We build transfer cells for machine shops, about fifty a year, and I'd like our own arm in them instead of buying one each time. It's a floor-standing four-axis palletizing arm with a gripper, a belt conveyor and a centring fixture. The first job is double sprockets: 11 kg, 280 mm across, 60 mm high, bore 110 mm. They arrive lying flat, 800 mm apart, on a belt whose top is 800 mm above the floor, and three should fit on it. The arm puts them on the fixture a quarter turn away, which centres and clamps them. We need one every 12 seconds.

Later cells will carry other things, so rate the tool flange for 100 kg and make it ISO 9409-1-125-6-M10. The gripper only has to suit the sprockets. I want 2 m of reach from the waist axis with the jaws at belt height, 300° of swing, and a flange that stays level within half a degree wherever it goes. A part must not drop if the air or current fails. Some shops have only 2.6 m of headroom, and the whole cell has to stay under 1.6 tonnes for the goods lift.

Expect oil mist and chips. Cables and hoses mustn't hang where they can snag, and the customer's own fitters must be able to change a motor. There's 400 V three-phase and air at 6 bar; our controls people supply the cabinet. It's a mid-priced product: sound drives and bearings, no luxury elsewhere. Processes and suppliers are up to you.

---

**What the brief asks of each axis**

The flange load is 100 kg at 1.5 g, or 1,471 N, taken as 1,500 N. Gripper and wrist add about 47 kg. The sprocket itself is light, so 100 kg at full reach sizes the arm and 12 seconds sizes its speed. The flange never has to tilt, so four driven axes are enough: waist, main arm, forearm and tool.

**Where the weight sits**

| Choice | Taken | Alternative | Why it loses |
|---|---|---|---|
| Forearm drive | at the shoulder, through crank and push rod | same drive at the elbow | its 80 kg adds 80 × 9.81 × 0.945 = 740 N m to the main arm's drive, whose margin is about 590; losing the push rod wins back only part of that |
| Level flange | two more parallelograms | driven tilt axis | another motor, reducer and brake at the far end, and level depends on control |
| Waist drive | hollow reducer, motor beside it | motor on the axis | it blocks the only sheltered way for the cables |
| Forearm | aluminium | ductile iron | about 66 kg more adds some 600 N m, which leaves no margin |

The shoulder is 260 mm ahead of the waist and 742 mm up. The main arm is 945 mm, the forearm 1,025 mm, and the tool axis lies 220 mm beyond the wrist pivot. With 155° between the arms, the pivots span 1,923 mm and the reach is 2,403 mm. With the jaws at belt height it is still about 2,240 mm.

**Keeping the flange level**

The elbow plate has two 300 mm arms, one rising 30° to the rear, the other 40° to the front. A curved link holds the first at a constant angle to the turntable; a side rod passes that angle to the wrist. These angles keep both parallelograms at least 20° from their dead line, with the main arm between 40° back and 85° forward and the forearm between 20° up and 115° down. The shortest lever is then 300 × sin 20° = 103 mm. If opposite links differ by 0.23 mm, each parallelogram tilts by 0.23/103 rad, or 0.13°. That sets position tolerances of 0.05 to 0.15 mm on the pivot bores.

**Drives**

One 30 N m, 2,000 rpm servo serves three axes, so a customer stocks one large motor.

| Axis | Ratio | Speed | Rated / peak | Needed |
|---|---|---|---|---|
| Waist | 126/27 × 35.6 = 166 | 72°/s | 3,136 / 7,840 N m | full speed in 0.5 s with about 1,350 kg m²: 1,350 × 1.26/0.5 = 3,400 N m, for short starts |
| Main arm | 141 | 85°/s | 3,136 / 7,840 N m | about 2,550 N m held |
| Forearm | 141 | 85°/s | 3,136 / 7,840 N m | about 1,490 N m held |
| Tool | 121 | 148°/s | 120 / 370 N m | a 600 × 400 mm, 100 kg crate is 4.3 kg m²: 28 rad/s² |

The held torques are estimates with 100 kg at full reach. The shoulder brakes hold 35 × 141 = 4,900 N m. Main arm and crank each hang on their own reducer's output bearings. Six M20 screws on a 90 mm radius carry each: at peak, 7,840/(6 × 0.09) = 14.5 kN per screw, taken by friction. At a coefficient of 0.15 that asks 97 kN of preload, which leaves class 8.8 little for scatter in tightening, so they should be ordered in class 12.9.

**When an axis overruns**

Polyurethane pads meet the shoulder links 3° past their ranges. The crank's long pad sees 7,840/0.200 = 39 kN on 4,692 mm², or 8.4 MPa. That is a steady push; the pads' full-speed blow must be worked out before release. At the waist, a soft 40 mm steel pin meets a bumper. A slow overrun only squeezes its buffer; a full-speed crash bends the pin, which is then renewed.

**Pivots**

Opposed taper roller bearings sit behind lip seals: 60 × 85 × 17 mm at the elbow, plate, wrist and push rod, and 40 × 62 × 15 mm in the two levelling rods. The elbow's pair sits in one hub across the forearm, so its thrust stays there.

**Holding a sprocket**

A 63 mm air cylinder drives a 12° wedge between two rollers. With 1,700 N, each roller gets 1,700/(2 tan 12°) = 4.0 kN; I count on 2.7 kN at each jaw after levers, friction and springs. At a friction of 0.1 that holds 540 N, against 162 N for the sprocket at 1.5 g. A pilot check valve traps the closing air.

**Handing over at one height**

The fixture's rest is 700 + 80 + 20 = 800 mm up, level with the belt. A 109 mm cone leads the bore in. A cylinder then pulls a plate 25 mm along three pins slanted by 10°, and the jaws close together by up to 4.4 mm.

The belt runs at 0.25 m/s over crowned rollers 2,116 mm apart. A 0.2 s stop ramp uses 25 mm, so the sensor sits that much early. Three sprockets ask about 4 N m of the 9 N m gear motor.

**Making fifty a year**

Patterns pay for hollow, curved links at this volume; dies don't. Castings generally get 1° of draft or more, and 3 mm of stock on machined faces.

| Pieces | Material | Process |
|---|---|---|
| Base, motor flanges, chuck | cast iron | sand cast, milled |
| Turntable, main arm, crank, push rod, elbow plate, curved link, side rod | ductile iron | sand cast, bored |
| Forearm, wrist housing, gripper base | aluminium A356 | sand cast, machined |
| Gears and gear shafts | 16MnCr5 | turned, hobbed, case-hardened, ground |
| The arm's pivot shafts and pins | 42CrMo4 | turned, ground |
| Caps, seal rings, spacers, cable sleeve, tool flange | steel C45 | turned |
| Wedge; clamp plates; levers | 42CrMo4; C45; S355 | milled; milled; laser-cut |
| Stop pads | polyurethane | cut, drilled |
| Cable brackets and carrier | steel DC01 | laser-cut, bent |
| Winding drum; encoder box | acetal; aluminium 6061 | milled |
| Conveyor rails and legs | aluminium 6063 | sawn profile |
| Belt guard | PA12 | powder printed |
| Fixture table; jaws | steel S235; C45 | welded; milled |

Each motor flange has its reducer register and motor pilot bored in one set-up, because together they centre the sun gear.

The main bought parts are servos, reducers, bearings, seals, cylinders, valve, belts, gear motor, sensors and sockets.

**Cables through a turning waist**

Twisting the bundle by 330° in the short riser would wear it out. Instead, 2,450 mm of it lies in a flat spiral under the base's deck and winds on a drum that turns with the arm, so the waist mainly bends it. The wrist's cables and hoses run inside both arms. A short hose and cable length crosses from the forearm's tip to the gripper.

**Assembly and service**

The base stands open from below while sleeve, waist reducer and centre gear go in. Then come the turntable, main arm and crank, their reducers and motors, forearm, wrist, levelling rods and the bench-built gripper. The harness is drawn in with its plugs on; cover and tray close the base. Once its cable tails are uncovered, each of the arm's motors leaves with its gear after four screws and two plugs; the large ones weigh about 36 kg and need a hoist. At the shoulder the link must be propped first, since the brake leaves too, and the gear case drained. A makeshift prop could slip and drop the arm on a fitter, so before release the arm must get its own, which holds either shoulder link wherever its motor fails, with the 4,900 N m of the brake it stands in for. Where it grips turntable and links, and how it adjusts to every angle, has still to be worked out: on a 300 mm lever it carries 4,900/0.300 = 16 kN. Afterwards the axis is zeroed again with its pin or gauge.

**Check against the brief**

| Target | Verdict |
|---|---|
| 100 kg at the flange | met on held torque: 2,550 of 3,136 N m at the main arm, 2,610 when 85° forward, by estimate; strength of links and pivots still to be worked out; load test to follow |
| 2 m reach at belt height | met, 2.24 m |
| 300° swing | met, 330°, with the arm raised over conveyor and fixture |
| ISO flange | met: six M10 on 125 mm, 80 mm recess, 10 mm pin hole |
| Level within 0.5° | about a quarter degree by tolerance; sag under load to be worked out; to be tested |
| 12 s a sprocket | about 9 s budgeted for the arm, without unloading the fixture; who does that, and when, must be settled; to be tested |
| Three sprockets, 800 mm apart | met: the third's 254 mm foot ends 1,738 − 1,600 − 127 = 11 mm inside the roller's axis |
| Fixture a quarter turn away | 88° round; jaws need 2 of their 4.4 mm; centring and hold to be tested |
| 400 V and 6 bar | met: 400 V motors; 6 bar on 63 mm gives 1,870 N, 1,700 used |
| Grip without air or current | provided for by the check valve; to be tested |
| 2.6 m headroom | met, 2.28 m with the forearm 20° up |
| Under 1.6 t | not shown: the parts add up to about 1,400 kg by estimate, which leaves 200 kg for cabinet and fence, whose weights we must get |
| Oil mist and chips | gear cases, pivots and encoder box sealed; the motors' IP class must be specified; to be tested |
| No snagging cables | met on the arms, missed at motors and joints: the motor tails and free loops at shoulder and wrist stay exposed, so before release the tails must get covers and the loops guides that keep them close through the whole travel. The covers' room for plugs and bends, and each loop's path over its joint's full range, have still to be worked out; to be tested |
| Motor change by fitters | met at waist and tool; missed at the shoulder until the prop is worked out, made and load-tested |
| Mid price | not costed; needs quotes for castings and bought parts |

The weak spots are my own trade-offs. With no balancer, the main arm's drive holds 81% of its rating at full reach. The gripper suits only the sprocket, and a waist crash costs a stop pin. The model still lacks the shoulder prop, the covers for the motor tails and the guides for the cable loops.

design.py (build123d, millimetres) builds the pieces and their assembly, and ends with product, the parts list, where each made piece names the folder of its shop programs. Its other words: bodies: what moves as one, the first standing still; joins: how the copies of a body hold; joints: a tree, each at 0 in the pose drawn; stops: copies that meet at the end of a range; loops: pins that close a linkage; couples: gears, screws, belts and cables; followers: pushed along until they touch; springs: their two ends; order: each copy with the way it comes from, and how far; show: about six seconds of the product at work; stands: false if it is held, hung or bolted down; mounted: what a wall, door or bench holds; prop: only held or worked on; yearly: how many are made in a year; spec: the ratings, loads, sizes and flows of such a product; drives: what moves each axis; tools: tool points with their payload; harnesses: wires and cables with their ends, holds and runs, cut to length; tolerances: datums, sizes and fits that matter, by piece. Part 1 of 6:

FILE: design.py
"""Four-axis parallel-link palletizing arm with wedge gripper, belt conveyor and centring fixture.

The waist axis stands on the origin and the arm reaches toward -y. Links are drawn lying flat, about
their first pivot: X points to the robot's rear, Y up, and Z along the pivots, to the right.
"""
import math
from collections import namedtuple
from functools import cache

from build123d import *


# ---- Axes and links
SHOULDER_Y = -260
SHOULDER_Z = 742
ARM_L = 945
FOREARM_L = 1025
TAIL_L = 400  # forearm tail and crank
LEVEL_L, LEVEL_REAR_DEG, LEVEL_FRONT_DEG = 300, 30, 140  # the elbow plate's two arms
WRIST_REACH = 220
WRIST_DROP = 250
PUSH_ROD_X, SIDE_ROD_X, PLATE_X, LINK_X = -35, -166, -214, -262

# ---- Shop practice
DRAFT = 1
STOCK = 3  # on cast faces that are machined
LEAD = 0.8  # lead-in chamfers
EDGE, CAST_EDGE = 0.5, 1  # the break on cut and on cast edges that a hand meets
SHRINK, SNUG, SLIP = 0.08, 0.015, 0.04  # on the shaft's diameter; SNUG is m5, for bearing seats and for pins that a head or shoulder traps
CUP_FIT, REGISTER = 0.025, 0.08  # bores: under size for outer rings, N7, and over size for the reducers' spigots
ALLOY_CUP_FIT = 0.045  # P7, which an aluminium housing keeps when it is warm
DOWEL_FIT = 0.03  # a hole that holds its dowel fast is reamed under size
PIPE, BIG_PIPE = 9.728, 16.662  # R1/8 and G1/8; R3/8
PITCH = {3: 0.5, 4: 0.7, 5: 0.8, 6: 1, 8: 1.25, PIPE: 0.907, 10: 1.5, 12: 1.75, 16: 1.5, BIG_PIPE: 1.337, 20: 2.5}
TAP_DRILL = {3: 2.5, 4: 3.3, 5: 4.2, 6: 5, 8: 6.8, PIPE: 8.8, 10: 8.5, 12: 10.2, 16: 14.5, BIG_PIPE: 15.25, 20: 17.5}
CLEAR = {3: 3.4, 4: 4.5, 5: 5.5, 6: 6.6, 8: 9, 10: 11, 12: 13.5, 20: 22}
HEAD = {3: 5.5, 4: 7, 5: 8.5, 6: 10, 8: 13, 10: 16, 12: 18, 20: 30}  # ISO 4762
COUNTERBORE = {6: 11, 8: 14, 10: 18, 12: 22, 20: 33}
HEX_KEY = {3: 2.5, 4: 3, 5: 4, 6: 5, 8: 6, 10: 8, 12: 10, 20: 17}
NUT_M6 = (6, 10, 5.2)  # ISO 4032
SUNK = 2.24  # ISO 10642: head over thread
PLUGS = {PIPE: (8, 5), BIG_PIPE: (10, 8)}  # DIN 906: length and key
GREASE_WAY, ZERO_PIN_D, GAUGE_PIN_D = 8, 10, 6

# ---- Pivots: opposed taper roller bearings between lip seals
Pivot = namedtuple("Pivot", "bore outer width track seal shoulder abutment eye screw")
LARGE = Pivot(60, 85, 17, 70, 8, 78, 65, 60, 12)  # 32912
SMALL = Pivot(40, 62, 15, 50, 5, 56, 45, 50, 10)  # 32908
SEAL_GAP, CAP_SPIGOT, RING_PLAY = 1, 2, 0.1
CAGE_OUT, CAGE_ROOM, SPACER_COLLAR = 2, 3, 12  # a cage stands out past its cone's small face
SHIM_T = 0.5  # picked from 0.1 to 1 at assembly, to set the preload
BIG_EYE_R, EYE_R = 66, 46
TINES = (-106, -71, 1, 36)  # the push rod's two forks
FORK_FLANGE_D, FORK_FLANGE_T, FORK_PCD = 102, 6, 86
ROD_HEAD_T, ROD_GRIP, ROD_RING_L = 5, 29, 12
WRIST_RING_L, WRIST_SPACER_L, SPACER_PLAY = 15, 4, 1.5
PIN_HEAD_D, PIN_HEAD_T = 68, 4
ELBOW_CAP_D, ELBOW_CAP_T, ELBOW_CAP_PCD = 120, 20, 103
WRIST_CAP_D, WRIST_CAP_T, WRIST_CAP_PCD = 111, 4, 97
ANCHOR_D, ANCHOR_COLLAR_D = 40, 70

# ---- Bought drives
Servo = namedtuple("Servo", "frame flange length corner notch pilot pilot_h circle screw shaft shaft_l collar key end_screw rotor")
BIG = Servo(175, 18, 304, 20, 54, 114.3, 3, 200, 12, 35, 62, 5, (10, 8, 56, 5), 10, 100)
LITTLE = Servo(80, 8, 160, 8, 25, 70, 3, 90, 5, 19, 35, 5, (6, 6, 25, 3.5), 5, 44)
ENCODER_CAP, ENCODER_CAP_L, OUTLET_AT = 82, 48, 204
OUTLET = (45, 42, 42)  # angled socket housing: out from the motor, across, toward its mouths
OUTLET_POWER, OUTLET_SIGNAL = (30, -6), (10, 12)
LITTLE_OUTLET, LITTLE_OUTLET_AT = (18, 28, 24), 140
LITTLE_POWER, LITTLE_SIGNAL = (49.5, 6.5), (49.5, -8.7)
Gearing = namedtuple("Gearing", "module sun spur pins count face")  # first stage of an RV reducer, and its ring of pins
WAIST_RV, SHOULDER_RV, WRIST_RV = Gearing(2, 78, 45, 60, 3, 20), Gearing(1.5, 18, 63, 40, 3, 18), Gearing(1, 18, 54, 40, 2, 10)
PINION_TEETH, WHEEL_TEETH, BACKLASH = 27, 126, 0.06
GearShaft = namedtuple("GearShaft", "module teeth hub hub_end neck start end")  # lengths from the motor's face
PINION = GearShaft(2, PINION_TEETH, 56, 72, 46, 89, 115)
SHOULDER_SHAFT = GearShaft(SHOULDER_RV.module, SHOULDER_RV.sun, 56, 72, 23, 89, 110)
WRIST_SHAFT = GearShaft(WRIST_RV.module, WRIST_RV.sun, 32, 42, 15, 54, 66)
HOB_RELIEF = 3  # the hubs' chamfer, which lets a 32 mm hob run out
Reducer = namedtuple("Reducer", "flange_d flange_t body_d below above carrier_d output top pcd screw")  # along the axis, from the case's seat
RV320C = Reducer(440, -35, 383, -68, 18, 340, -77, 10, 418, 12)
RV320E = Reducer(325, 25, 284, -74, 25, 245, -82, 0, 304, 12)
RV40E = Reducer(190, -24, 160, -44, 14, 130, -50, 4, 175, 8)
SPUR_GAP, PILOT_H = 3, 5
WAIST_BOLT_R, OUTPUT_BOLT_R = 128, 90
THIN_BEARING = (150, 190, 20)  # 6830
WAIST_SEAL = (135, 160, 12)
MOTOR_RING, SLEEVE_RING, PILOT_RING = (124.4, 3.1), (134.4, 3.1), (65, 2.5)  # O-rings G125, G135, 65 x 2.5
OUTPUT_RING, SEAT_RING = (209.3, 5.7), (289.3, 5.7)  # G210 and G290, outside the output bolts
SHOULDER_RING, WAIST_RING, WRIST_RING = (269.3, 5.7), (RV320C.body_d, 3.53), (155, 3)  # G270; AS568-281, stretched over its spigot; 155 x 3
SQUEEZE, GROOVE = 0.8, 1.35  # depth and width of a groove over its cord

# ---- Base
FOOT_X, FOOT_Y, FOOT_R, FOOT_WAIST = 360, 380, 30, ((360, 190), (290, 150))
FOOT_WEB, FOOT_BLEND = ((233, FOOT_Y), (283, 430)), 11
FOOT_T, DECK_Z, SEAT_Z, TABLE_Z = 40, 200, 185, 262
ANCHORS, ANCHOR_HOLE, ANCHOR_SPOT, ANCHOR_SEAT = ((245, 318), (318, 245)), 30, 46, FOOT_T - 2
DRUM_R, DRUM_TOP_R, BASE_WALL, SEAT_T = 345, 333, 17, 30
BOLT_BOSS_D, BOLT_BOSS_T = 42, 50  # they keep the waist's bolt holes blind
EARTH_LUG, EARTH_LUG_W, RING_TERMINAL_T = (226, 480, 55), 44, 1
BOX_PLAN = ((207, -378), (207, 374), (230, 374), (287, 430), (287, 540))
BOX_ROOM_PLAN = ((188, -360), (188, 400), (226, 400), (258, 434), (258, 560))
BOX_END, BOX_FLOOR, BOX_CEILING, BOTTOM_OPENING = 518, 22, 180, 560
RIB_DEG, RIB_W, RIB_FROM, RIB_FOOT, RIB_TOP = 30, 30, 320, 408, 368
COLLAR_R, COLLAR_FOOT_R, COLLAR_IN_R, COLLAR_Z = 250, 267, 228, 258
COVER_W, COVER_H, COVER_T = 564, 196, 3
GASKET_T, GASKET_GAP, SPACER_D = 3, 2, 10  # closed-cell foam, squeezed down to its spacers
COVER_SCREWS = [(x, z) for x in (-271, 0, 271) for z in (-89, 89)]
SOCKETS = {"J1": (150, 15), "J2": (120, -25), "J3": (60, -25), "J4": (90, 15), "signal": (-162, -43)}
AIR_PORTS, EARTH_AT, SOCKET_HOLE, AIR_HOLE = [(120, 55), (60, 55)], (215, -45), 25, 14
CASE, CASE_AT, CASE_WALL, CASE_FLOOR, CASE_POST, CASE_R = (176, 144, 44), (-162, 1), 6, 4, 19, 9  # the encoder box, inside the cover
CASE_PORT_D, CASE_PORT_L, CASE_PORT_Z, CASE_PORT_PITCH = 16, 8, 28, 22  # M12 sockets, IEC 61076-2-101, on M16 x 1.5
BOARD, BOARD_AT, BOARD_HOLES, STANDOFF_H = (130, 80, 2), (0, 22), (120, 70), 10
BUMPER_PLAN, BUMPER_H, BUMPER_SCREWS = ((32, 268), (32, 282), (24, 292), (24, 312), (37, 324), (44, 354)), 52, (333, 282)
SHEAR_PIN, BUMPER_PAD_D, BUMPER_PAD_T = (25, 40), 120, 40  # the deck is thicker under the bumper
WAIST_OUTLET_DEG, WAIST_OUTLET_R, WAIST_OUTLET_Z, WAIST_OUTLET_D, OUTLET_RIB = 216, 130, 168, 12, 36
TRAY_D, TRAY_HOLE, TRAY_T, TRAY_SEAT, TRAY_PCD = 600, 130, 2, 10, 580
GLIDE_D, GLIDE_T, GLIDE_PCD = BOTTOM_OPENING - 6, BOX_FLOOR - TRAY_SEAT, 170
SLEEVE_BORE, SLEEVE_FLANGE_D, SLEEVE_FLANGE_T, SLEEVE_PCD, SLEEVE_L = 121, 186, 8, 166, 197
BRACKET_W, BRACKET_T, BRACKET_FOOT, BRACKET_UP, BRACKET_HOLES, CLIP_HOLE, CLIP_SIDE = 72, 3, 90, 50, (74, 18), 34, 25
CARRIER_DROP, CARRIER_TOE, CARRIER_TIE = 300, 45, 200
WINDER_R, WINDER_STEP, WINDER_BLENDS, WINDER_H, WINDER_GRIP, WINDER_PCD, WINDER_CLIP_AT = 80, 36, (60, 12, 20), 50, 7, 44, (18, -11)  # the winding drum
LIMITER_FLANGE = (16, 1)
CLINCH_D, CLINCH_SHANK, CLINCH_BODY = 8.7, 0.9, (11, 4)
CLIP_W, CLIP_WALL, CLIP_LEG = 15, 2.5, 2
TRUNK_D, RIGHT_D, BRANCH_D, HOSE_D = 28, 20, 15, 12  # cable bundles

# ---- Turntable, heights from its seat on the reducer
DISC_R, DOME_R, HUB_BOSS_R = 250, 197, 108
DISC_T, DOME_H, CAVITY_R, CAVITY_H, HUB_BOSS_H, PAD_H = 30, 96, 186, 76, 113, 164
WAIST_BEARING_TOP, BEARING_FLOAT, BEARING_RELIEF_D, SEAL_SHOULDER_D, PINION_ROOM_D = 94, 1, 180, 146, 66
WAIST_MOTOR_DEG = 11.25
DIAMOND_D, DIAMOND_HEAD, DIAMOND_H, DIAMOND_LAND, DIAMOND_RELIEF = 12, 11.9, 15, 2, 2  # locating pin
DRAINS, DRAIN_D, CHEEK_CLAMPS = ((115, -330), (110, -240)), 8, ((-365, 150), (-320, 282), (-155, 180), (-155, 270), (-300, 100), (-220, 100))
DATUM_PAD_D, DATUM_PADS = 25, ((175, -260, 715), (-162, -300, 653), (-162, 0, 681))
REST_X = 246  # a flat that the casting rests on while its left cheek is bored
LUG_W, LUG_END, ZERO_PIN_Y = 48, 326, 301
PLATFORM_Y, WEB_T, WEB_H, TABLE_RIB_X = -424, 20, 130, 80
CHEEK_X, CHEEK_WALL_X, CHEEK_IN_X, RIGHT_WALL_X, LEFT_WALL_X = 197, 193, 132, 157, 170
RING_R, CHEEK_RIM, ANCHOR_R, LEFT_HEEL_Y = 173, 26, 50, 68
HORN, TOP_LUG, MARK_LUG = (-464, 617, 36), (-260, 688, 26), (-440, 480, 16)
CHEEK_WINDOW, CHEEK_WINDOW_Z = (150, 110), 205
STRIKER_D, STRIKER_OUT, STRIKER_HEAD, STRIKER_PCD, STRIKER_BOSS, STRIKER_BUFFER = 40, 52, (72, 6), 58, (90, 75), (64, 46)
TABLE_EARTH, DOME_CLIP, DOME_CLIP_DEG, DOME_POST = (75, -125), (-82, -152), -35, (24, 165)
SUN_FACE, WHEEL_FROM, WHEEL_FACE, GEAR_BORE = 24, 62, 20, 138  # centre gear
WHEEL_BORE, WHEEL_SHOULDER, WHEEL_KEY = 156, (159, 2), (5, 5, 16, 3)

# ---- Shoulder stops: lugs meet pads on a beam between the cheeks. Their outlines are from the shoulder axis, as they lie at the stop.
# Each stop has pad enough for the drive's peak torque at under 10 MPa.
J2_RANGE, J3_RANGE, OVERRUN = (-40, 85), (-20, 115), 3
FOLD = 65  # J3 from J2, each way: 25 to 155 degrees between the arms
STOP_PAD, CRANK_PAD, THIN_PAD = (80, 50, 40), (125, 40, 50), (80, 40, 30)  # polyurethane, 90 Shore A
PAD_SCREW, PAD_SCREW_HEAD, PAD_SCREW_THREAD, PAD_SCREW_IN = (8, 10), (13, 5.5), 11, 15  # ISO 7379, 8 x 10, M6
BEAM_FRONT, BEAM_BACK, BEAM_TOP, BEAM_FOOT = -166, -110, -123, -208
BEAM_SEAT_R, BEAM_BLEND = 12, 8  # the right cheek's ring runs out round the beam's end, which is blended into it
HAUNCH_L, HAUNCH_H = 120, 50  # under the beam's left end
BLOCK_BACK, BLOCK_FOOT, BLOCK_DEG, BLOCK_X = -88, -266, 234, -78  # the beam's left end, which stops the crank
TOP_PADS_X, BACK_PADS_X, ARM_HEEL_AT, CRANK_HEEL_AT, HORN_AT = (-31, 51), (-52, 73), 165, 200, 215
ARM_HEEL_FACE, CRANK_HEEL_FACE = BEAM_BACK + STOP_PAD[2], BLOCK_BACK + CRANK_PAD[2]
ARM_HEEL = ((ARM_HEEL_FACE, -40), (ARM_HEEL_FACE, -208), (48, -82), (20, -30))
CRANK_HEEL = ((CRANK_HEEL_FACE, -60), (CRANK_HEEL_FACE, -268), (-10, -268), (70, -90))
CRANK_HORN = ((40, -CRANK_PAD[2]), (284, -CRANK_PAD[2]), (284, -78), (130, -132), (40, -118))  # along the block's slope
ARM_PADS = ((278, 20), (362, 20), (574, 20), (574, -88))  # on the main arm's back: two for the crank's fork, and two for the forearm's

# ---- Motor flange, from the cheek's face
FLANGE_D, FLANGE_FROM, FLANGE_T, BELL_D, BELL_H, MOTOR_FACE = 345, 2, 35, 260, 91, 111
BELL_ROOM_D, BELL_ROOM_H, SHAFT_ROOM_D, PLUG_Z = 232, 76, 104, 62

# ---- Main arm
HUB_R, HUB_BOLTED_R, HUB_FLANGE_R, HUB_FLANGE_FROM, HUB_FACE = 100, 110, 134, 84, 120
ARM_SHANK = ((96, 0), (54, 520), (54, ARM_L))  # half depth, height
ARM_LEFT, ARM_RIGHT, FORK_IN, FORK_OUT = -78, 98, 95, 126
FLARE_FROM, FLARE_TO, FRONT_CROTCH, REAR_CROTCH, ARM_WALL = 400, 545, 575, 622, 14
HUB_ROOM, HUB_ROOM_TO, HUB_MOUTH = (-30, 48), 150, (110, -30)  # the cables' way in
HUB_DISH = (72, 28)  # it thins the hub's free cheek, so that this casts sound
HAND_HOLE_D, HAND_HOLE_Y, HAND_RIM_D, HAND_RIM_H = 76, 455, 90, 8
TIE_BAR_D, ARM_TIES, FOREARM_TIES = 8, ((14, 170), (14, 380)), ((-270, 16), (-820, -24))  # each within a hand's reach of an opening
ROD_CLIP_TAB, ROD_CLIP_MOUTH, ROD_CLIP_TIE = (44, 8), 7.2, 15
ARM_EARTH, FOREARM_EARTH = (470, 80), (-830, 35)  # outside, by the hand hole and under the forearm's tip
HUB_OUTLET_DEG, HUB_OUTLET_X = 210, 100

# ---- Crank
CRANK_PLATE, CRANK_HUB_IN = (-113, -87), -82
CRANK_BRIDGE = ((235, -12), (235, -88), (TAIL_L, -60), (TAIL_L, 60), (350, 40))
CRANK_SLOT = ((200, -4), (335, -38), (345, -130), (500, -130), (500, 130), (200, 130))
CRANK_WINDOW, CRANK_ZERO = (190, 10, 36), (300, 0)

# ---- Forearm
FOREARM_HALF, FOREARM_WALL, TIP_R, TIP_IN, TIP_OUT, TIP_NOTCH = 70, 10, 57, 41, 74, -1014
FOREARM_SIDE = ((-FOREARM_L, -52), (0, -70), (250, -66), (250, 84), (228, 94), (30, 94), (-19, 116), (-FOREARM_L, 56))
FOREARM_ROOM = ((-1130, -100), (-900, -100), (-880, -44), (-90, -58), (-70, -120), (228, -120), (228, 150), (32, 150), (32, 83), (-8, 99), (-52, 103), (TIP_NOTCH, 46), (TIP_NOTCH, 100), (-1130, 100))
FOREARM_CHEEK, CHEEK_HALF, ELBOW_BOSS_R = ((-250, -45), (-60, -63), (250, -60), (250, 80), (-250, 80)), 87, 52
TAIL_SIDE = ((240, -65), (280, -64), (315, -36), (380, -62), (TAIL_L, 64), (240, 83))
TAIL_FROM, TAIL_SWEEP, TAIL_SLOT, HUMP_R = 250, 355, 328, 150
TAIL_POCKET, TAIL_POCKET_TOP = ((244, -66), (312, -72), (312, 22), (244, 60)), 56
ROD_WAY, ROD_WAY_W = ((215, -90), (345, -90), (345, 32), (215, -32)), 48
PAD_W, PAD_X, PAD_TOP = 65, 286, 86

# ---- Rods and elbow plate
PUSH_ROD_DEPTH, PUSH_ROD_W, PUSH_ROD_WEB = 64, 40, 16
ROD_W, ROD_END_W, ROD_END_L, ROD_DEPTH, ROD_BLEND, EYE_BOSS_R = 26, 35, 72, 44, 250, 43
LINK_DEPTH, LINK_BOW = 52, 68
PLATE_T, PLATE_HUB_R, PLATE_HUB_L, PLATE_BLEND, PLATE_ROOT_R = 34, 52, 106, 19, 80
PLATE_SIDE = ((50, -50), (275, 118), (250, 168), (147, 150), (-142, 186), (-225, 215), (-250, 165), (-55, -45))
PLATE_WINDOW = ((110, 88), (110, 108), (-120, 138), (-110, 88))

# ---- Wrist
WRIST_IN, WRIST_OUT, WRIST_BOSS_IN, WRIST_EAR_R, WRIST_FACE = 95, 126, 80, 58, 124
FLOOR_REAR, FLOOR_FRONT, FLOOR_CORNER = -82, -325, 40
FLOOR_TOP, FLOOR_T, WRIST_DRUM_D, WRIST_DRUM_H, WRIST_ROOM_D = -98, 20, 198, 72, 140
WRIST_RIGHT = ((0, 50), (-50, 25), (-190, -48), (-245, -66), (-296, -70), (-298, -114), (-80, -114), (20, -45))
WRIST_LEFT = ((-25, 15), (-205, 200), (-266, 200), (-288, 40), (-298, -114), (-80, -114), (20, -45))
WRIST_WINDOWS = ((-95, -50, 20), (-160, -70, 13))
WRIST_LIGHTENING, ROD_BOSS_R = (-195, 50, 50), 38
WRIST_CLIP_AT, WRIST_PLUG_Y = (-7, -73), -132
TOOL_D, TOOL_T, TOOL_PCD, TOOL_RECESS, TOOL_BOLT_PCD = 160, 30, 125, (80, 8), 56  # ISO 9409-1-125-6-M10
TOOL_PIN = (10, 9.97, 10)  # the gripper's diamond pin, for the flange's 10 H7 hole
TOOL_RING, TOOL_CLOCK, TOOL_OUTLET, TOOL_GAUGE_Z, WRIST_GAUGE_UP = (109.4, 3.1), (45, 0), (43, 17), 22, 10  # O-ring G110

# ---- Gripper, from the tool flange's face
HOOD, HOOD_TOP = (404, 204), (180, 90)
HOOD_FROM, HOOD_SKIRT, HOOD_RIM, HOOD_WALL, NECK_D, NECK_ROOM_D, HOOD_ROOF = -22, -125, -140, 9, 178, 154, -22
YOKE_T, YOKE_SCREWS, YOKE_EAR = 30, (150, 180), 22
AIR_BODY, AIR_L, AIR_HOLES, AIR_ROD, AIR_NOSE, AIR_PORT, STROKE = 75.5, 99, 56.5, 16, 8, 8.2, 50  # ISO 21287, 63 x 50
PUSHER_L, PUSHER_THREAD, PUSHER_FLOAT, CROSS_PIN, CROSS_PIN_DOWN = 22, 13, 1, (8, 40), 17
WEDGE_TOP, WEDGE_HEAD, WEDGE_L, WEDGE_DEG, WEDGE_T, WEDGE_GAP = 25, 34, 104, 12, 29, 4
GUIDE_X, GUIDE_END, YOKE_BAR, WEDGE_STEM, WEDGE_STEM_IN = WEDGE_TOP + 0.1, -186, (-286, -326), (12, 90), 20
YOKE_SIDE = ((0, YOKE_BAR[1]), (116, YOKE_BAR[1]), (132, HOOD_RIM - YOKE_EAR), (195, HOOD_RIM - YOKE_EAR), (195, HOOD_RIM), (GUIDE_X, HOOD_RIM), (GUIDE_X, GUIDE_END),
             (80, GUIDE_END), (80, -270), (66, YOKE_BAR[0]), (0, YOKE_BAR[0]))
ROLLER_D, ROLLER_BUSH_D, ROLLER_PIN, JAW_PIN, SPRING_PIN, BUSH_D = 32, 16, 12, 16, 8, 22
BUSH_FIT, ROLLER_BUSH_L, PIN_FIT, PIN_STEP, PIN_L = 0.04, 25, 0.01, 4, 50
RUN_FIT = 0.04  # off a pin that runs in a bush, which closes to H7 as it is pressed in: 0.03 to 0.06 of play
STEM_SEAT_D, STEM_RELIEF = WEDGE_STEM[0] + 2 * SNUG, (11.2, 2.5)
JAW_PIVOT, LEVER_UP, LEVER_T, LEVER_GAP, JAW_OPEN_DEG = (95, -303), 88, 10, 30.4, 6
CLAMP_AT, CLAMP_W, CLAMP_H, CLAMP_BACK, CLAMP_TANG, CLAMP_BOLTS, CLAMP_LEAD = (45, -100), 120, 40, 12, 46, (34, 10), 6
SPRING_AT, SPRING_D, SPRING_WIRE, SPRING_FREE_L, SPRING_Y = (-35, 48), 12, 1.6, 84, 34

# ---- Conveyor
CONVEYOR_Y, HEAD_X, TAIL_X, BELT_W, BELT_T, ROLLER_OD = -1500, -1738, 378, 490, 3, 60
BELT_Z = 800
RAIL_W, RAIL_H, RAIL_IN, RAIL_FROM, PORT_PITCH = 40, 80, 253, -1680, 40
SLOT_W, SLOT_LIP, SLOT_ROOM, SLOT_DEPTH, RAIL_VOID = 8, 3.5, 19, 10, (32, 15)
END_L, END_FOOT, END_NOSE_R, END_WALL = 102, 16, 35, 8
BALL_BEARING, BEARING_SEAT = (20, 42, 12), 10  # 6004
ROLLER_L, ROLLER_WALL, ROLLER_PLUG_L, ROLLER_SHOULDER_D = 500, 3, 20, 26
CROWN, CROWN_L = 0.5, 125  # each end of a roller tapers, so that the belt keeps to the middle
THRUST_T, TAKE_UP, JACKS, JACK_L, JACK_WAY_D = 6, 12, (16, 33), 35, 5  # the tail roller can go 12 in, for lacing, and 9 further out
SHANK_ROOM = 10  # the rails' tail ends are drilled out for the plain shanks of their screws
RUN_ON = 25  # the belt's travel from the sensor's signal to rest: 0.25 m/s, ramped down in 0.2 s
SENSOR_H, SENSOR_D, SENSOR_ENDS = 23, 18, (-14, 36)  # IEC 60947-5-2, M18
SENSOR_BRACKET, SENSOR_SCREWS = (64, 34, 40), (22, -22)  # width, foot, upright
LEGS_X, CROSS_X, BRACE_Z = (-1280, -70), (-1600, -1000, -380, 240), 250
CROSS_BAR, BED, FRAME_EARTH_Z = (20, 50), (1980, 496, 3), -120
FOOT_PLATE_T, LEVEL_FOOT_D, LEG_Z = 16, 60, 66
DRIVE_X, DRIVE_SPAN, DRIVE_SHAFT, PULLEY_D, PULLEY_Y, PULLEY_L, DRIVE_KEY = -1560, 240, 15, 37, 10, 28, (5, 5, 20, 3)  # HTD 5M, 24 teeth
PULLEY_HUB_D, PULLEY_SCREW_Z, PULLEY_SCREW_L = 28, 24, 6
DRIVE_FRAME, DRIVE_GEARBOX_L, DRIVE_MOTOR_L, DRIVE_PCD, TIMING_BELT = 90, 65, 135, 104, (15, 2)
HANGER_X, HANGER_T, HANGER_LIP, HANGER_DROP, HANGER_SCREWS, HANGER_SLOT_L = (-1660, -1482), 4, 36, 263, (-1633, -1513), 14
GUARD_DEPTH, GUARD_WALL, GUARD_NOSE_R, GUARD_POSTS = 47, 3, 44, ((150, -20), (230, -70))
GUARD_CAP = (58, 5)

# ---- Fixture and workpiece
TABLE_AT, TABLE_W, CHUCK_AT, CHUCK_D = (-1176, -35), 800, (-1196, -35), 482
TABLE_TOP_Z, TABLE_T, TABLE_LEG, TABLE_LEG_WALL, TABLE_LEG_PITCH = 700, 15, 80, 4, 620
TABLE_FOOT, TABLE_FOOT_T, STRETCHER, STRETCHER_Z = 160, 10, 50, 200
CHUCK_H, CHUCK_TOP_T, CHUCK_RIM, CHUCK_PCD = 80, 24, 30, 450
JAW_W, JAW_FROM, JAW_STEP, JAW_TO, JAW_DEG, JAW_HOLES = 100, 105, 180, 204, 95, (155, 26)
JAW_BITE, JAW_LOW, JAW_MID, JAW_HIGH = 129, 19, 32, 44
MASTER_NECK, MASTER_FLANGE, MASTER_PLAY, SLIDE_RING, SLIDE_Z = (36, 72), (60, 92, 8), 0.1, (188, 392), 58
ANGLE_PIN, ANGLE_PIN_IN, ANGLE_PIN_DEG, CHUCK_STROKE = (16, 65), 20, 10, 25
DRAW_PLATE_T, DRAW_PLATE_R, DRAW_BAR = 12, 26, (20, 16)
REST_D, REST_H = 130, 20  # the cone's shoulder, which the workpiece lies on
CONE_D, CONE_LAND, CONE_H, CONE_STEM = 109, 72, 118, (40, 19)
SPROCKET_BORE, SPROCKET_PITCH = 110, 800
SPROCKET_ROWS = ((13, 280, 236, -92), (15, 254, 216, -95))  # teeth, tip, root, first tooth's angle
SPROCKET_T, SPROCKET_H, SPROCKET_HUB = 14, 60, 170


def polar(r, deg, about=(0, 0)):
    return about[0] + r * math.cos(math.radians(deg)), about[1] + r * math.sin(math.radians(deg))


def circle_of(d, count, first=0.0, about=(0, 0)):
    return [polar(d / 2, first + 360 * k / count, about) for k in range(count)]


def mirrored(half):
    """A whole outline from its right half."""
    return [*half, *((-x, y) for x, y in reversed(half) if x)]


def ratio_of(g):
    return 1 + g.spur / g.sun * g.pins


def spur_radius(g):
    return g.module * (g.sun + g.spur) / 2


def spur_places(g):
    return [90 + 360 * k / g.count for k in range(g.count)]


# ---- Sizes that follow from those above
REAR_EYE, FRONT_EYE = polar(LEVEL_L, LEVEL_REAR_DEG), polar(LEVEL_L, LEVEL_FRONT_DEG)
ELBOW_Z = SHOULDER_Z + ARM_L
WRIST_Y = SHOULDER_Y - FOREARM_L
TOOL_Y, TOOL_Z = WRIST_Y - WRIST_REACH, ELBOW_Z - WRIST_DROP
RING_AT = (SHOULDER_Y, SHOULDER_Z - TABLE_Z)
ANCHOR_AT = (RING_AT[0] + REAR_EYE[0], RING_AT[1] + REAR_EYE[1])
ANCHOR_OUT, ANCHOR_IN = 2 - CHEEK_WALL_X, -CHEEK_IN_X - 2
WAIST_MOTOR_AT = polar(PINION.module * (PINION_TEETH + WHEEL_TEETH) / 2, WAIST_MOTOR_DEG)
OUTPUT_X = CHEEK_X + RV320E.output
RISER_OFF = TRUNK_D / 2 + CLIP_WALL
WAIST_BEARING_FLOOR = WAIST_BEARING_TOP + BEARING_FLOAT
WRIST_SEAT = FLOOR_TOP - WRIST_DRUM_H
WRIST_ROD_FACE = SIDE_ROD_X + SMALL.eye / 2 - SMALL.seal - SEAL_GAP + ROD_RING_L
ELBOW_FACE, ELBOW_SEAT = CHEEK_HALF + 1, FORK_OUT + ELBOW_CAP_T - PIN_HEAD_T
ELBOW_CONE = ELBOW_FACE - LARGE.seal - SEAL_GAP
WRIST_PIN_SEAT, WRIST_CUP = TIP_IN + PIN_HEAD_T, TIP_OUT + WRIST_RING_L + LARGE.width
RING_PLACES = circle_of(RV320C.pcd, 16, WAIST_MOTOR_DEG)
RING_SCREWS = [p for k, p in enumerate(RING_PLACES) if k not in (0, 9, 14)]  # the others lie under the motor and the cheeks
RING_DOWEL = RING_PLACES[9]
WAIST_BOLTS = [polar(WAIST_BOLT_R, a + 60 + da) for a in spur_places(WAIST_RV) for da in (-16, 0, 16)]
OUTPUT_BOLTS = [polar(OUTPUT_BOLT_R, a + 60 + da) for a in spur_places(SHOULDER_RV) for da in (-13, 13)]
OUTPUT_DOWEL = (0, OUTPUT_BOLT_R)
CASE_SCREWS = circle_of(RV320E.pcd, 16)
WRIST_CASE_SCREWS = circle_of(RV40E.pcd, 16, 11.25)
FLOOR_HOLES = [(sx * x, sy * y) for x, y in ANCHORS for sx in (1, -1) for sy in (1, -1)]
AXLE_Z = BELT_Z - BELT_T - ROLLER_OD / 2
AXLE_IN = RAIL_FROM - HEAD_X
RAIL_L = TAIL_X - AXLE_IN - TAKE_UP - THRUST_T - RAIL_FROM
SENSOR_X = SPROCKET_HUB / 2 - RUN_ON
RAIL_Y = RAIL_IN + RAIL_W / 2
LEG_L = AXLE_Z - RAIL_H / 2 - LEG_Z
DRIVE_AT = (DRIVE_X - HEAD_X, -math.sqrt(DRIVE_SPAN ** 2 - (DRIVE_X - HEAD_X) ** 2))  # from the head roller's axis
WEDGE_Z, PUSHER_Z = HOOD_ROOF - AIR_L - WEDGE_GAP, HOOD_ROOF - AIR_L - AIR_NOSE - PUSHER_L
ROLLER_AT = (WEDGE_TOP - (WEDGE_Z - WEDGE_HEAD - JAW_PIVOT[1] - LEVER_UP) * math.tan(math.radians(WEDGE_DEG)) + ROLLER_D / 2 / math.cos(math.radians(WEDGE_DEG)) - JAW_PIVOT[0], LEVER_UP)
SPRING_L = 2 * (JAW_PIVOT[0] + SPRING_AT[0]) - SPRING_PIN
UP, DOWN, RIGHT, LEFT, REAR, FRONT = (0, 0, 1), (0, 0, -1), (1, 0, 0), (-1, 0, 0), (0, 1, 0), (0, -1, 0)
MIDDLE = ((0, 0),)


def frame(at, z_dir, x_dir=None):
    """A place whose Z points along z_dir."""
    return Plane(origin=at, z_dir=z_dir, x_dir=x_dir or ((0, z_dir[0], 0) if abs(z_dir[0]) == 1 else RIGHT)).location


# Cable brackets: the foot lies on XY toward +X, and the clip sits on the outside of the upright, at x = 0
BASE_BRACKET = Rot(0, 0, 20) * frame((0, 284, SEAT_Z - SEAT_T), DOWN, FRONT)
TABLE_BRACKETS = {
    "top": Rot(0, 0, WAIST_MOTOR_DEG - 120) * Pos(RISER_OFF, 0, HUB_BOSS_H),
    "arm": frame((30, -152, DOME_H), UP, LEFT),
    "right": frame((CHEEK_WALL_X, SHOULDER_Y, 160), RIGHT, DOWN),
    "left": frame((-CHEEK_WALL_X, SHOULDER_Y, 160), LEFT, DOWN),
}


# ======== Features that many pieces share

Drilled = namedtuple("Drilled", "at along d depth tap thread ream sink", defaults=(0, 0, False, 0))


def on(place, points, z=0):
    """Points of a face, each with the way into the metal."""
    into = tuple(round(v, 9) + 0.0 for v in -Plane(place).z_dir)
    return [(tuple(round(v, 6) for v in (place * Pos(x, y, z)).position), into) for x, y in points]


def top(points, z):
    return [((x, y, z), DOWN) for x, y in points]


def under(points, z):
    return [((x, y, z), UP) for x, y in points]


def drilled(d, depth, spots, sink=0):
    return [Drilled(at, along, d, depth, sink=sink) for at, along in spots]


def reamed(d, depth, spots):
    return [Drilled(at, along, d, depth, ream=True, sink=d + 2 * LEAD) for at, along in spots]


def tapped(m, thread, spots):
    return [Drilled(at, along, TAP_DRILL[m], thread + 3 * PITCH[m], m, thread) for at, along in spots]


def grease_outlet(pipe, rim, inner, deg, z):
    """A radial passage from the radius rim in to the radius inner, tapped for its plug."""
    return [Drilled((*polar(rim, deg), z), tuple(round(v, 9) + 0.0 for v in (*polar(-1, deg), 0)), TAP_DRILL[pipe], round(rim - inner + 1), pipe, PLUGS[pipe][0] + 4)]


def bracket_holes(place):
    return tapped(6, 12, on(place, [(BRACKET_HOLES[0], s * BRACKET_HOLES[1]) for s in (1, -1)]))


def spun(profile):
    """A solid of revolution about Z, from (radius, z) corners."""
    with BuildPart() as solid:
        with BuildSketch(Plane.XZ):
            Polygon(*profile, align=None)
        revolve(axis=Axis.Z)
    return solid.part


def stepped(outside, inside=(), lead=LEAD):
    """A turned piece from rows of (diameter, from, to), with its standing edges chamfered."""
    skin = [(d / 2, z) for d, *ends in outside for z in ends]
    hollow = [(d / 2, z) for d, *ends in inside for z in ends] or [(0, skin[0][1]), (0, skin[-1][1])]
    corners, profile = [Vector(p) for p in skin + hollow[::-1]], []
    for before, here, after in zip(corners[-1:] + corners, corners, corners[1:] + corners[:1]):
        a, b = here - before, after - here
        size = min(lead, 0.3 * a.length, 0.3 * b.length)
        profile += [here - a.normalized() * size, here + b.normalized() * size] if here.X and size and a.cross(b).Z > 0 else [here]
    return spun([(p.X, p.Y) for p in profile])


def drill(holes):
    """Cuts holes with their threads, countersinks and drill points."""
    tools = []
    for h in holes:
        r = (h.tap or h.d) / 2
        mouth = [(h.sink / 2, 0), (r, h.sink / 2 - r)] if h.sink else [(r, 0)]
        thread = [(r, h.thread), (h.d / 2, h.thread)] if h.tap else []
        tools.append(Plane(origin=h.at, z_dir=h.along) * spun([(0, 0), *mouth, *thread, (h.d / 2, h.depth), (0, h.depth + 0.3 * h.d)]))
    add(tools, mode=Mode.SUBTRACT)


def boss(d, z0, z1, at=MIDDLE, plane=Plane.XY, mode=Mode.ADD):
    with Locations(*[plane.location * Pos(x, y, (z0 + z1) / 2) for x, y in at]):
        Cylinder(d / 2, abs(z1 - z0), mode=mode)


def bore(d, z0, z1, at=MIDDLE, plane=Plane.XY):
    boss(d, z0, z1, at, plane, Mode.SUBTRACT)


def seat(d, mouth, floor, at=MIDDLE, plane=Plane.XY):
    """A bore with a lead-in at its mouth."""
    tool = spun([(0, mouth), (d / 2 + LEAD, mouth), (d / 2, mouth + math.copysign(LEAD, floor - mouth)), (d / 2, floor), (0, floor)])
    add([plane.location * Pos(x, y) * tool for x, y in at], mode=Mode.SUBTRACT)


def groove_of(ring):
    """Middle diameter, width and depth of an O-ring's groove."""
    return ring[0] + ring[1], round(GROOVE * ring[1], 1), round(SQUEEZE * ring[1], 1)


def face_groove(ring, z, way=-1, at=(0, 0)):
    d, w, depth = groove_of(ring)
    add(Pos(*at) * spun([((d - w) / 2, z), ((d + w) / 2, z), ((d + w) / 2, z + way * depth), ((d - w) / 2, z + way * depth)]), mode=Mode.SUBTRACT)


def faces_at(solid, *levels, axis=Axis.Z):
    """The flat faces that lie at these levels along an axis."""
    return [f for f in solid.faces().filter_by(axis) if any(abs(f.center().dot(axis.direction) - level) < 0.01 for level in levels)]


def rims_at(solid, *levels, axis=Axis.Z):
    return [e for f in faces_at(solid, *levels, axis=axis) for e in f.outer_wire().edges()]


def break_rims(faces):
    """Chamfers the outlines of a casting's machined faces."""
    run_out, tools = 0.2, []
    for face in faces:
        plane = Plane(origin=face.center(), z_dir=face.normal_at())
        rim = plane.to_local_coords(face.outer_wire()).offset_2d(run_out, Kind.INTERSECTION)
        plan = Face(rim) if Face(rim).normal_at().Z > 0 else -Face(rim)
        with BuildPart(mode=Mode.PRIVATE) as tool:
            extrude(Pos(0, 0, run_out / 2) * Face(rim.offset_2d(EDGE)), EDGE + run_out, dir=UP)
            kept = extrude(plan, EDGE + 2 * run_out, taper=45, mode=Mode.PRIVATE)
            add(kept if kept.center().Z > 0 else kept.mirror(Plane.XY), mode=Mode.SUBTRACT)
        tools.append(plane.offset(-EDGE - run_out) * tool.part)
    add(tools, mode=Mode.SUBTRACT)


def cast_boss(r, root, end, at=MIDDLE, mode=Mode.ADD):
    """A drafted round boss, of radius r at its end."""
    tool = spun([(0, root), (r + abs(end - root) * math.tan(math.radians(2 * DRAFT)), root), (r, end), (0, end)])
    add([Pos(x, y) * tool for x, y in at], mode=mode)


def corners_of(sketch):
    """The vertices at which an outline is not smooth."""
    sharp = []
    for v in sketch.vertices():
        ways = [e.tangent_at(t) for e in sketch.edges() for t in (0, 1) if (e.position_at(t) - Vector(v)).length < 1e-4]
        if abs(ways[0].dot(ways[-1])) < 0.995:
            sharp.append(v)
    return sharp


def outline(points, circles=(), blend=0):
    """A sketch of a polygon and circles (x, y, r), with its corners blended."""
    turn = sum(a[0] * b[1] - b[0] * a[1] for a, b in zip(points, [*points[1:], points[0]]))
    middle = sum((Vector(p) for p in points), Vector()) / len(points)
    with BuildSketch() as sketch:
        Polygon(*(points if turn > 0 else points[::-1]), align=None)
        for x, y, r in circles:
            with Locations(Pos(x, y) * Rot(0, 0, math.degrees(math.atan2(middle.Y - y, middle.X - x)))):
                Circle(r)
        if blend:
            fillet(corners_of(sketch), blend)
    return sketch.sketch


def wrapped(*circles):
    """The sketch that a band makes round circles (x, y, r), taken anticlockwise."""
    pairs = list(zip(circles, circles[1:] + circles[:1]))
    ways = [math.degrees(math.atan2(b[1] - a[1], b[0] - a[0]) - math.acos((a[2] - b[2]) / math.dist(a[:2], b[:2]))) for a, b in pairs]
    with BuildSketch() as sketch:
        with BuildLine():
            for (a, b), way, onward in zip(pairs, ways, ways[1:] + ways[:1]):
                Line(polar(a[2], way, a), polar(b[2], way, b))
                CenterArc(b[:2], b[2], way, (onward - way) % 360)
        make_face()
    return sketch.sketch


def stop_lug(points, deg):
    """A link's lug that has this outline when the link has turned so far."""
    return outline([tuple(Vector(p).rotate(Axis.Z, -deg))[:2] for p in points], blend=4)


def pad_points(size):
    return circle_of(size[0] - 2 * PAD_SCREW_IN, 2)


def pad_holes(size, places):
    return tapped(6, PAD_SCREW_THREAD + 2, [spot for place in places for spot in on(place, pad_points(size))])


def oblong(w, h, r=0, at=(0, 0)):
    with BuildSketch() as sketch:
        with Locations(at):
            RectangleRounded(w, h, r) if r else Rectangle(w, h)
    return sketch.sketch


def slab(sketch, z0, z1, edge=0, plane=Plane.XY, rim=fillet):
    """A sketch extruded from z0 to z1, with both rims rounded or chamfered."""
    with BuildPart() as solid:
        extrude(Pos(0, 0, min(z0, z1)) * sketch, abs(z1 - z0), dir=UP)
        if edge:
            rims = solid.edges().group_by(Axis.Z)
            rim(rims[0] + rims[-1], edge)
    return plane.location * solid.part


def drafted(sketch, z0, z1, edge=0, parting=0):
    """A sketch on the parting, drawn out with draft down to z0 and up to z1, with those rims rounded."""
    halves = []
    for height in (z - parting for z in (z0, z1) if z != parting):
        face = sketch.face()
        with BuildPart(mode=Mode.PRIVATE) as half:
            extrude(face if face.normal_at().Z > 0 else -face, abs(height), taper=DRAFT)
            if edge:
                fillet(half.faces().sort_by(Axis.Z)[-1].edges(), edge)
        halves.append(Pos(0, 0, parting) * (half.part if height > 0 else half.part.mirror(Plane.XY)))
    with BuildPart() as solid:
        add(halves)
    return solid.part


def teeth(module, count):
    """Involute teeth of 20 degrees, the first on +X."""
    pitch = module * count / 2
    base, root, tip = pitch * math.cos(math.radians(20)), pitch - 1.25 * module, pitch + module
    roll = lambda r: math.tan(a := math.acos(min(base / r, 1))) - a
    half = lambda r: math.degrees((math.pi * module / 2 - BACKLASH * module) / (2 * pitch) + roll(pitch) - roll(r))
    start = max(base, root)
    radii = (start, 0.58 * start + 0.42 * tip, tip)
    with BuildSketch() as sketch:
        edges = []
        for k in range(count):
            at = 360 * k / count
            for side in (-1, 1):
                edges.append(Edge.make_three_point_arc(*[polar(r, at + side * half(r)) for r in radii]))
                if root < base:
                    edges.append(Edge.make_line(polar(root, at + side * half(base)), polar(base, at + side * half(base))))
            edges.append(Edge.make_three_point_arc(*[polar(tip, at + side * half(tip)) for side in (-1, 0, 1)]))
            edges.append(Edge.make_three_point_arc(polar(root, at + half(start)), polar(root, at + 180 / count), polar(root, at + 360 / count - half(start))))
        add(Face(Wire(edges)))
    return sketch.sketch


def hobbed(module, count, z0, z1):
    """Cuts teeth into the blank's rim."""
    gear = teeth(module, count)
    with BuildSketch(Plane.XY.offset(z0)) as gaps:
        add(Face(Wire.make_circle(module * (count + 4) / 2), [gear.face().outer_wire()]))
    extrude(gaps.sketch, z1 - z0, dir=UP, clean=False, mode=Mode.SUBTRACT)


def hexagon(flats, z0, z1, mode=Mode.ADD):
    extrude(Pos(0, 0, z0) * outline(circle_of(flats / math.cos(math.pi / 6), 6)), z1 - z0, dir=UP, mode=mode)


def key_shape(key):
    """DIN 6885 A, lying along X on z = 0."""
    with BuildPart() as solid:
        with BuildSketch():
            SlotOverall(key[2], key[0])
        extrude(amount=key[1])
    return solid.part


def keyway_floor(shaft, key, z):
    """Where a key lies in the +X side of a shaft along Z."""
    return frame((shaft / 2 - key[3], 0, z), RIGHT, UP)


# ======== Base

COVER_PLACE = frame((0, BOX_END + GASKET_GAP + COVER_T, DECK_Z / 2), FRONT)  # the cover's outside, with Z into the box
SHEAR_PIN_AT, TRAY_SCREWS, GLIDE_SCREWS = (0, sum(BUMPER_SCREWS) / 2), circle_of(TRAY_PCD, 6), circle_of(GLIDE_PCD, 3)
WAIST_OUTLET = grease_outlet(BIG_PIPE, DRUM_R + 1 - (DRUM_R - DRUM_TOP_R) * WAIST_OUTLET_Z / DECK_Z, WAIST_OUTLET_R, WAIST_OUTLET_DEG, WAIST_OUTLET_Z)
BASE_HOLES = [
    *tapped(20, 32, top(WAIST_BOLTS, SEAT_Z)),
    *tapped(6, 12, top(circle_of(SLEEVE_PCD, 4, 45), SEAT_Z - SLEEVE_FLANGE_T - 1)),
    *tapped(12, 26, top([(0, y) for y in BUMPER_SCREWS], DECK_Z)),
    *reamed(SHEAR_PIN[0] - DOWEL_FIT, SHEAR_PIN[1] / 2 + 1, top([SHEAR_PIN_AT], DECK_Z)),
    *WAIST_OUTLET,
    *drilled(WAIST_OUTLET_D, SEAT_Z - WAIST_OUTLET_Z, top([polar(WAIST_OUTLET_R, WAIST_OUTLET_DEG)], SEAT_Z)),
    *tapped(6, 14, [((x, BOX_END, DECK_Z / 2 + z), FRONT) for x, z in COVER_SCREWS]),
    *bracket_holes(BASE_BRACKET),
    *tapped(6, BOX_FLOOR - TRAY_SEAT + 2, under(TRAY_SCREWS, TRAY_SEAT)),
    *tapped(6, 13, [(EARTH_LUG, FRONT)]),
]
BASE_ANCHOR_HOLES = drilled(ANCHOR_HOLE, FOOT_T + 2 * STOCK, top(FLOOR_HOLES, FOOT_T))

@cache
def base_body():
    half = [(FOOT_X, -FOOT_Y), *[(x, -y) for x, y in FOOT_WAIST], *FOOT_WAIST[::-1], (FOOT_X, FOOT_Y), *FOOT_WEB]
    with BuildSketch() as foot:
        Polygon(*mirrored(half), align=None)
        fillet([v for v in foot.vertices() if abs(v.Y) > FOOT_Y - 1 and abs(v.X) > FOOT_X - 1], FOOT_R)
        fillet([v for v in corners_of(foot) if v.Y > FOOT_Y - 1], FOOT_BLEND)
    with BuildPart() as rib:
        for z, reach, width in ((0, RIB_FOOT + 1, RIB_W + 4), (FOOT_T - 5, RIB_FOOT, RIB_W + 2), (DECK_Z - 3, RIB_TOP, RIB_W - 6)):
            with BuildSketch(Plane.XY.offset(z)):
                with Locations(((RIB_FROM + reach) / 2, 0)):
                    RectangleRounded(reach - RIB_FROM, width, 6)
        loft(ruled=True)
    with BuildPart() as body:
        add(spun([(0, 0), (DRUM_R, 0), (DRUM_TOP_R, DECK_Z), (0, DECK_Z)]))
        add(drafted(outline(mirrored(BOX_PLAN), blend=12), 0, DECK_Z))
        fillet(body.edges().group_by(Axis.Z)[-1], 6)
        add(drafted(foot.sketch, 0, FOOT_T, 4))
        add([Rot(0, 0, a) * rib.part for a in (RIB_DEG, -RIB_DEG, 180 + RIB_DEG, 180 - RIB_DEG)])
        add(spun([(0, DECK_Z), (COLLAR_FOOT_R, DECK_Z), (COLLAR_R + 1, DECK_Z + COLLAR_FOOT_R - COLLAR_R), (COLLAR_R, COLLAR_Z), (0, COLLAR_Z)]))
        cast_boss(COLLAR_IN_R, COLLAR_Z, SEAT_Z + PILOT_H, mode=Mode.SUBTRACT)
        split(bisect_by=Plane.XZ.offset(-BOX_END))
        fillet(body.edges().group_by(Axis.Z)[-1], CAST_EDGE)
        chamfer([e for e in rims_at(body, BOX_END, axis=Axis.Y) if e.center().Z > 1], CAST_EDGE)
    return body.part


@cache
def base_room():
    """The hollow under the deck, open to the floor and to the rear"""
    with BuildPart() as room:
        add(spun([(0, -STOCK), (BOTTOM_OPENING / 2, -STOCK), (BOTTOM_OPENING / 2, BOX_FLOOR), (DRUM_R - BASE_WALL, BOX_FLOOR), (DRUM_TOP_R - BASE_WALL, BOX_CEILING), (0, BOX_CEILING)]))
        add(slab(outline(mirrored(BOX_ROOM_PLAN), blend=10), BOX_FLOOR, BOX_CEILING))
        add(spun([(0, SEAT_Z - SEAT_T), (COLLAR_IN_R + 12, SEAT_Z - SEAT_T), (COLLAR_FOOT_R - 5, BOX_CEILING), (0, BOX_CEILING)]), mode=Mode.SUBTRACT)
        bore(BOLT_BOSS_D, SEAT_Z - BOLT_BOSS_T, SEAT_Z, WAIST_BOLTS)
        bore(BUMPER_PAD_D, DECK_Z - BUMPER_PAD_T, DECK_Z, [SHEAR_PIN_AT])
        rib = oblong(DRUM_R - SLEEVE_FLANGE_D / 2, OUTLET_RIB, 8, ((DRUM_R + SLEEVE_FLANGE_D / 2) / 2, 0))
        add(Rot(0, 0, WAIST_OUTLET_DEG) * slab(rib, WAIST_OUTLET_Z - OUTLET_RIB / 2, DECK_Z), mode=Mode.SUBTRACT)
        x, y, z = EARTH_LUG
        add(slab(oblong(2 * EARTH_LUG_W, 24, 4, (x + EARTH_LUG_W / 2, y - 12)), 0, z + EARTH_LUG_W / 2), mode=Mode.SUBTRACT)
    return room.part


@cache
def make_base():
    with BuildPart() as base:
        add(base_body())
        break_rims(faces_at(base, 0))
        add(base_room(), mode=Mode.SUBTRACT)
        seat(RV320C.carrier_d + REGISTER, SEAT_Z + PILOT_H, SEAT_Z)
        seat(SLEEVE_FLANGE_D, SEAT_Z, SEAT_Z - SLEEVE_FLANGE_T - 1)
        bore(SLEEVE_BORE, SEAT_Z - SEAT_T, SEAT_Z)
        seat(TRAY_D + 2, 0, TRAY_SEAT)
        face_groove(SEAT_RING, SEAT_Z)
        seat(ANCHOR_SPOT, FOOT_T, ANCHOR_SEAT, FLOOR_HOLES)
        for mouth in (0, ANCHOR_SEAT):
            seat(ANCHOR_HOLE, mouth, FOOT_T / 2, FLOOR_HOLES)
        drill(BASE_HOLES)
    return base.part


# ======== Turntable

def cheek_face(side):
    return frame((side * CHEEK_X, *RING_AT), (side, 0, 0))


WAIST_MOTOR_SCREWS = circle_of(BIG.circle, 4, 45 + WAIST_MOTOR_DEG, WAIST_MOTOR_AT)
STRIKER_AT = (0, -ZERO_PIN_Y)
ARM_ZERO = (0, TOP_LUG[1] - RING_AT[1])
CHEEK_ZEROS = {side: (side * CHEEK_WALL_X, RING_AT[0] + x, RING_AT[1] + y) for side, (x, y) in ((1, ARM_ZERO), (-1, CRANK_ZERO))}
WAIST_PLUGS = [polar(160, a) for a in (100, -45)]
RING_SPOT = DISC_T - 2
RING_RECESS_D, RING_RECESS_H = RV320C.body_d + 2 * groove_of(WAIST_RING)[1], groove_of(WAIST_RING)[2]
DRAIN_POINTS = [(s * x, y) for x, y in DRAINS for s in (1, -1)]
TABLE_CLAMP_HOLES = drilled(DRAIN_D, DISC_T + 8, [*top(DRAIN_POINTS, DISC_T), *[((s * CHEEK_WALL_X, y, z), (-s, 0, 0)) for y, z in CHEEK_CLAMPS for s in (1, -1)]], DRAIN_D + 2 * EDGE)
RING_HOLES = drilled(CLEAR[12], DISC_T + STOCK, under(RING_SCREWS, -STOCK))
CRANK_STOP_X = (CRANK_HUB_IN - HUB_FACE) / 2
BEAM_PADS = [*[Pos(0, *RING_AT) * Pos(x, (BEAM_FRONT + BEAM_BACK) / 2, BEAM_TOP) for x in TOP_PADS_X], *[Pos(0, *RING_AT) * frame((x, BEAM_BACK, -ARM_HEEL_AT), REAR, UP) for x in BACK_PADS_X]]
BLOCK_PADS = [Pos(0, *RING_AT) * frame((CRANK_STOP_X, BLOCK_BACK, -CRANK_HEEL_AT), REAR, UP)]
TABLE_HOLES = [
    *reamed(STRIKER_D, STRIKER_BOSS[1] + 2, top([STRIKER_AT], STRIKER_BOSS[1])),
    *tapped(6, 12, top(circle_of(STRIKER_PCD, 2, 0, STRIKER_AT), STRIKER_BOSS[1]) + top([TABLE_EARTH], DOME_H) + top([DOME_CLIP], DOME_POST[1])),
    # A pin through each of these three holes finds the zero of J1, J2 and J3.
    *reamed(ZERO_PIN_D, DISC_T + 2, top([(0, ZERO_PIN_Y)], DISC_T)),
    *reamed(ZERO_PIN_D, CHEEK_WALL_X - RIGHT_WALL_X + 2, [(CHEEK_ZEROS[1], LEFT)]),
    *reamed(ZERO_PIN_D, CHEEK_WALL_X - CHEEK_IN_X + 2, [(CHEEK_ZEROS[-1], RIGHT)]),
    *drilled(24, (CHEEK_WALL_X - RIGHT_WALL_X) / 2 + 1, [((CHEEK_WALL_X, *HORN[:2]), LEFT), ((RIGHT_WALL_X, *HORN[:2]), RIGHT)], 24 + 2 * LEAD),  # lifting eye
    *[h for side in (1, -1) for h in tapped(12, 30, on(cheek_face(side), CASE_SCREWS))],
    *tapped(12, 20, top(WAIST_MOTOR_SCREWS, PAD_H)),
    *tapped(PIPE, DOME_H - CAVITY_H + 2, top(WAIST_PLUGS, DOME_H)),
    *reamed(12, 18, under([RING_DOWEL], 0)),
    *reamed(ANCHOR_D, ANCHOR_IN - ANCHOR_OUT + 3, [((ANCHOR_OUT, *ANCHOR_AT), RIGHT)]),
    *[h for place in TABLE_BRACKETS.values() for h in bracket_holes(place)],
    *pad_holes(STOP_PAD, BEAM_PADS), *pad_holes(CRANK_PAD, BLOCK_PADS),
]


@cache
def turntable_deck():
    """Disc, dome, platform and the waist motor's pedestal."""
    with BuildSketch() as plan:
        add(outline(mirrored([(CHEEK_WALL_X + 2, PLATFORM_Y - 2), (CHEEK_WALL_X + 2, 0)]), [(0, 0, DISC_R)]))
        with Locations((0, DISC_R)):
            SlotOverall(2 * (LUG_END - DISC_R), LUG_W, rotation=90)
        fillet(corners_of(plan), 10)
    with BuildSketch() as pad:
        with Locations(WAIST_MOTOR_AT):
            RectangleRounded(BIG.frame + 4, BIG.frame + 4, BIG.corner + 4, rotation=WAIST_MOTOR_DEG)
        with Locations(RING_PLACES[1], RING_PLACES[-1]):
            Circle(13, mode=Mode.SUBTRACT)
        fillet(corners_of(pad), 4)
    with BuildPart() as deck:
        add(drafted(plan.sketch, 0, DISC_T, 4))
        with BuildPart() as dome:
            cast_boss(DOME_R - 3, DISC_T - 1, DOME_H)
            fillet(dome.edges().group_by(Axis.Z)[-1], 6)
        cast_boss(HUB_BOSS_R, DOME_H - 1, HUB_BOSS_H + STOCK)
        cast_boss(STRIKER_BOSS[0] / 2, DISC_T - 1, STRIKER_BOSS[1], [STRIKER_AT])
        cast_boss(DOME_POST[0] / 2, DOME_H - 1, DOME_POST[1], [DOME_CLIP])
        fillet(rims_at(deck, HUB_BOSS_H + STOCK, STRIKER_BOSS[1], DOME_POST[1]), CAST_EDGE)
        add(drafted(pad.sketch, 0, PAD_H + STOCK))
        split(bisect_by=Plane.YZ.offset(REST_X), keep=Keep.BOTTOM)
    return deck.part


def stop_beam():
    """It also ties the cheeks. A haunch leads its left end into the block, below the slope"""
    end = CHEEK_WALL_X - 10
    side = outline([(BLOCK_X, BEAM_FOOT - HAUNCH_H), (BLOCK_X + HAUNCH_L, BEAM_FOOT), (end, BEAM_FOOT), (end, BEAM_TOP), (BLOCK_X, BEAM_TOP)])
    with BuildPart() as beam:
        add(slab(side, -BEAM_BACK, -BEAM_FRONT, plane=Plane.XZ))
        fillet([e for e in beam.edges() if e.bounding_box().size.X > 1], 3)
    return Pos(0, *RING_AT) * beam.part
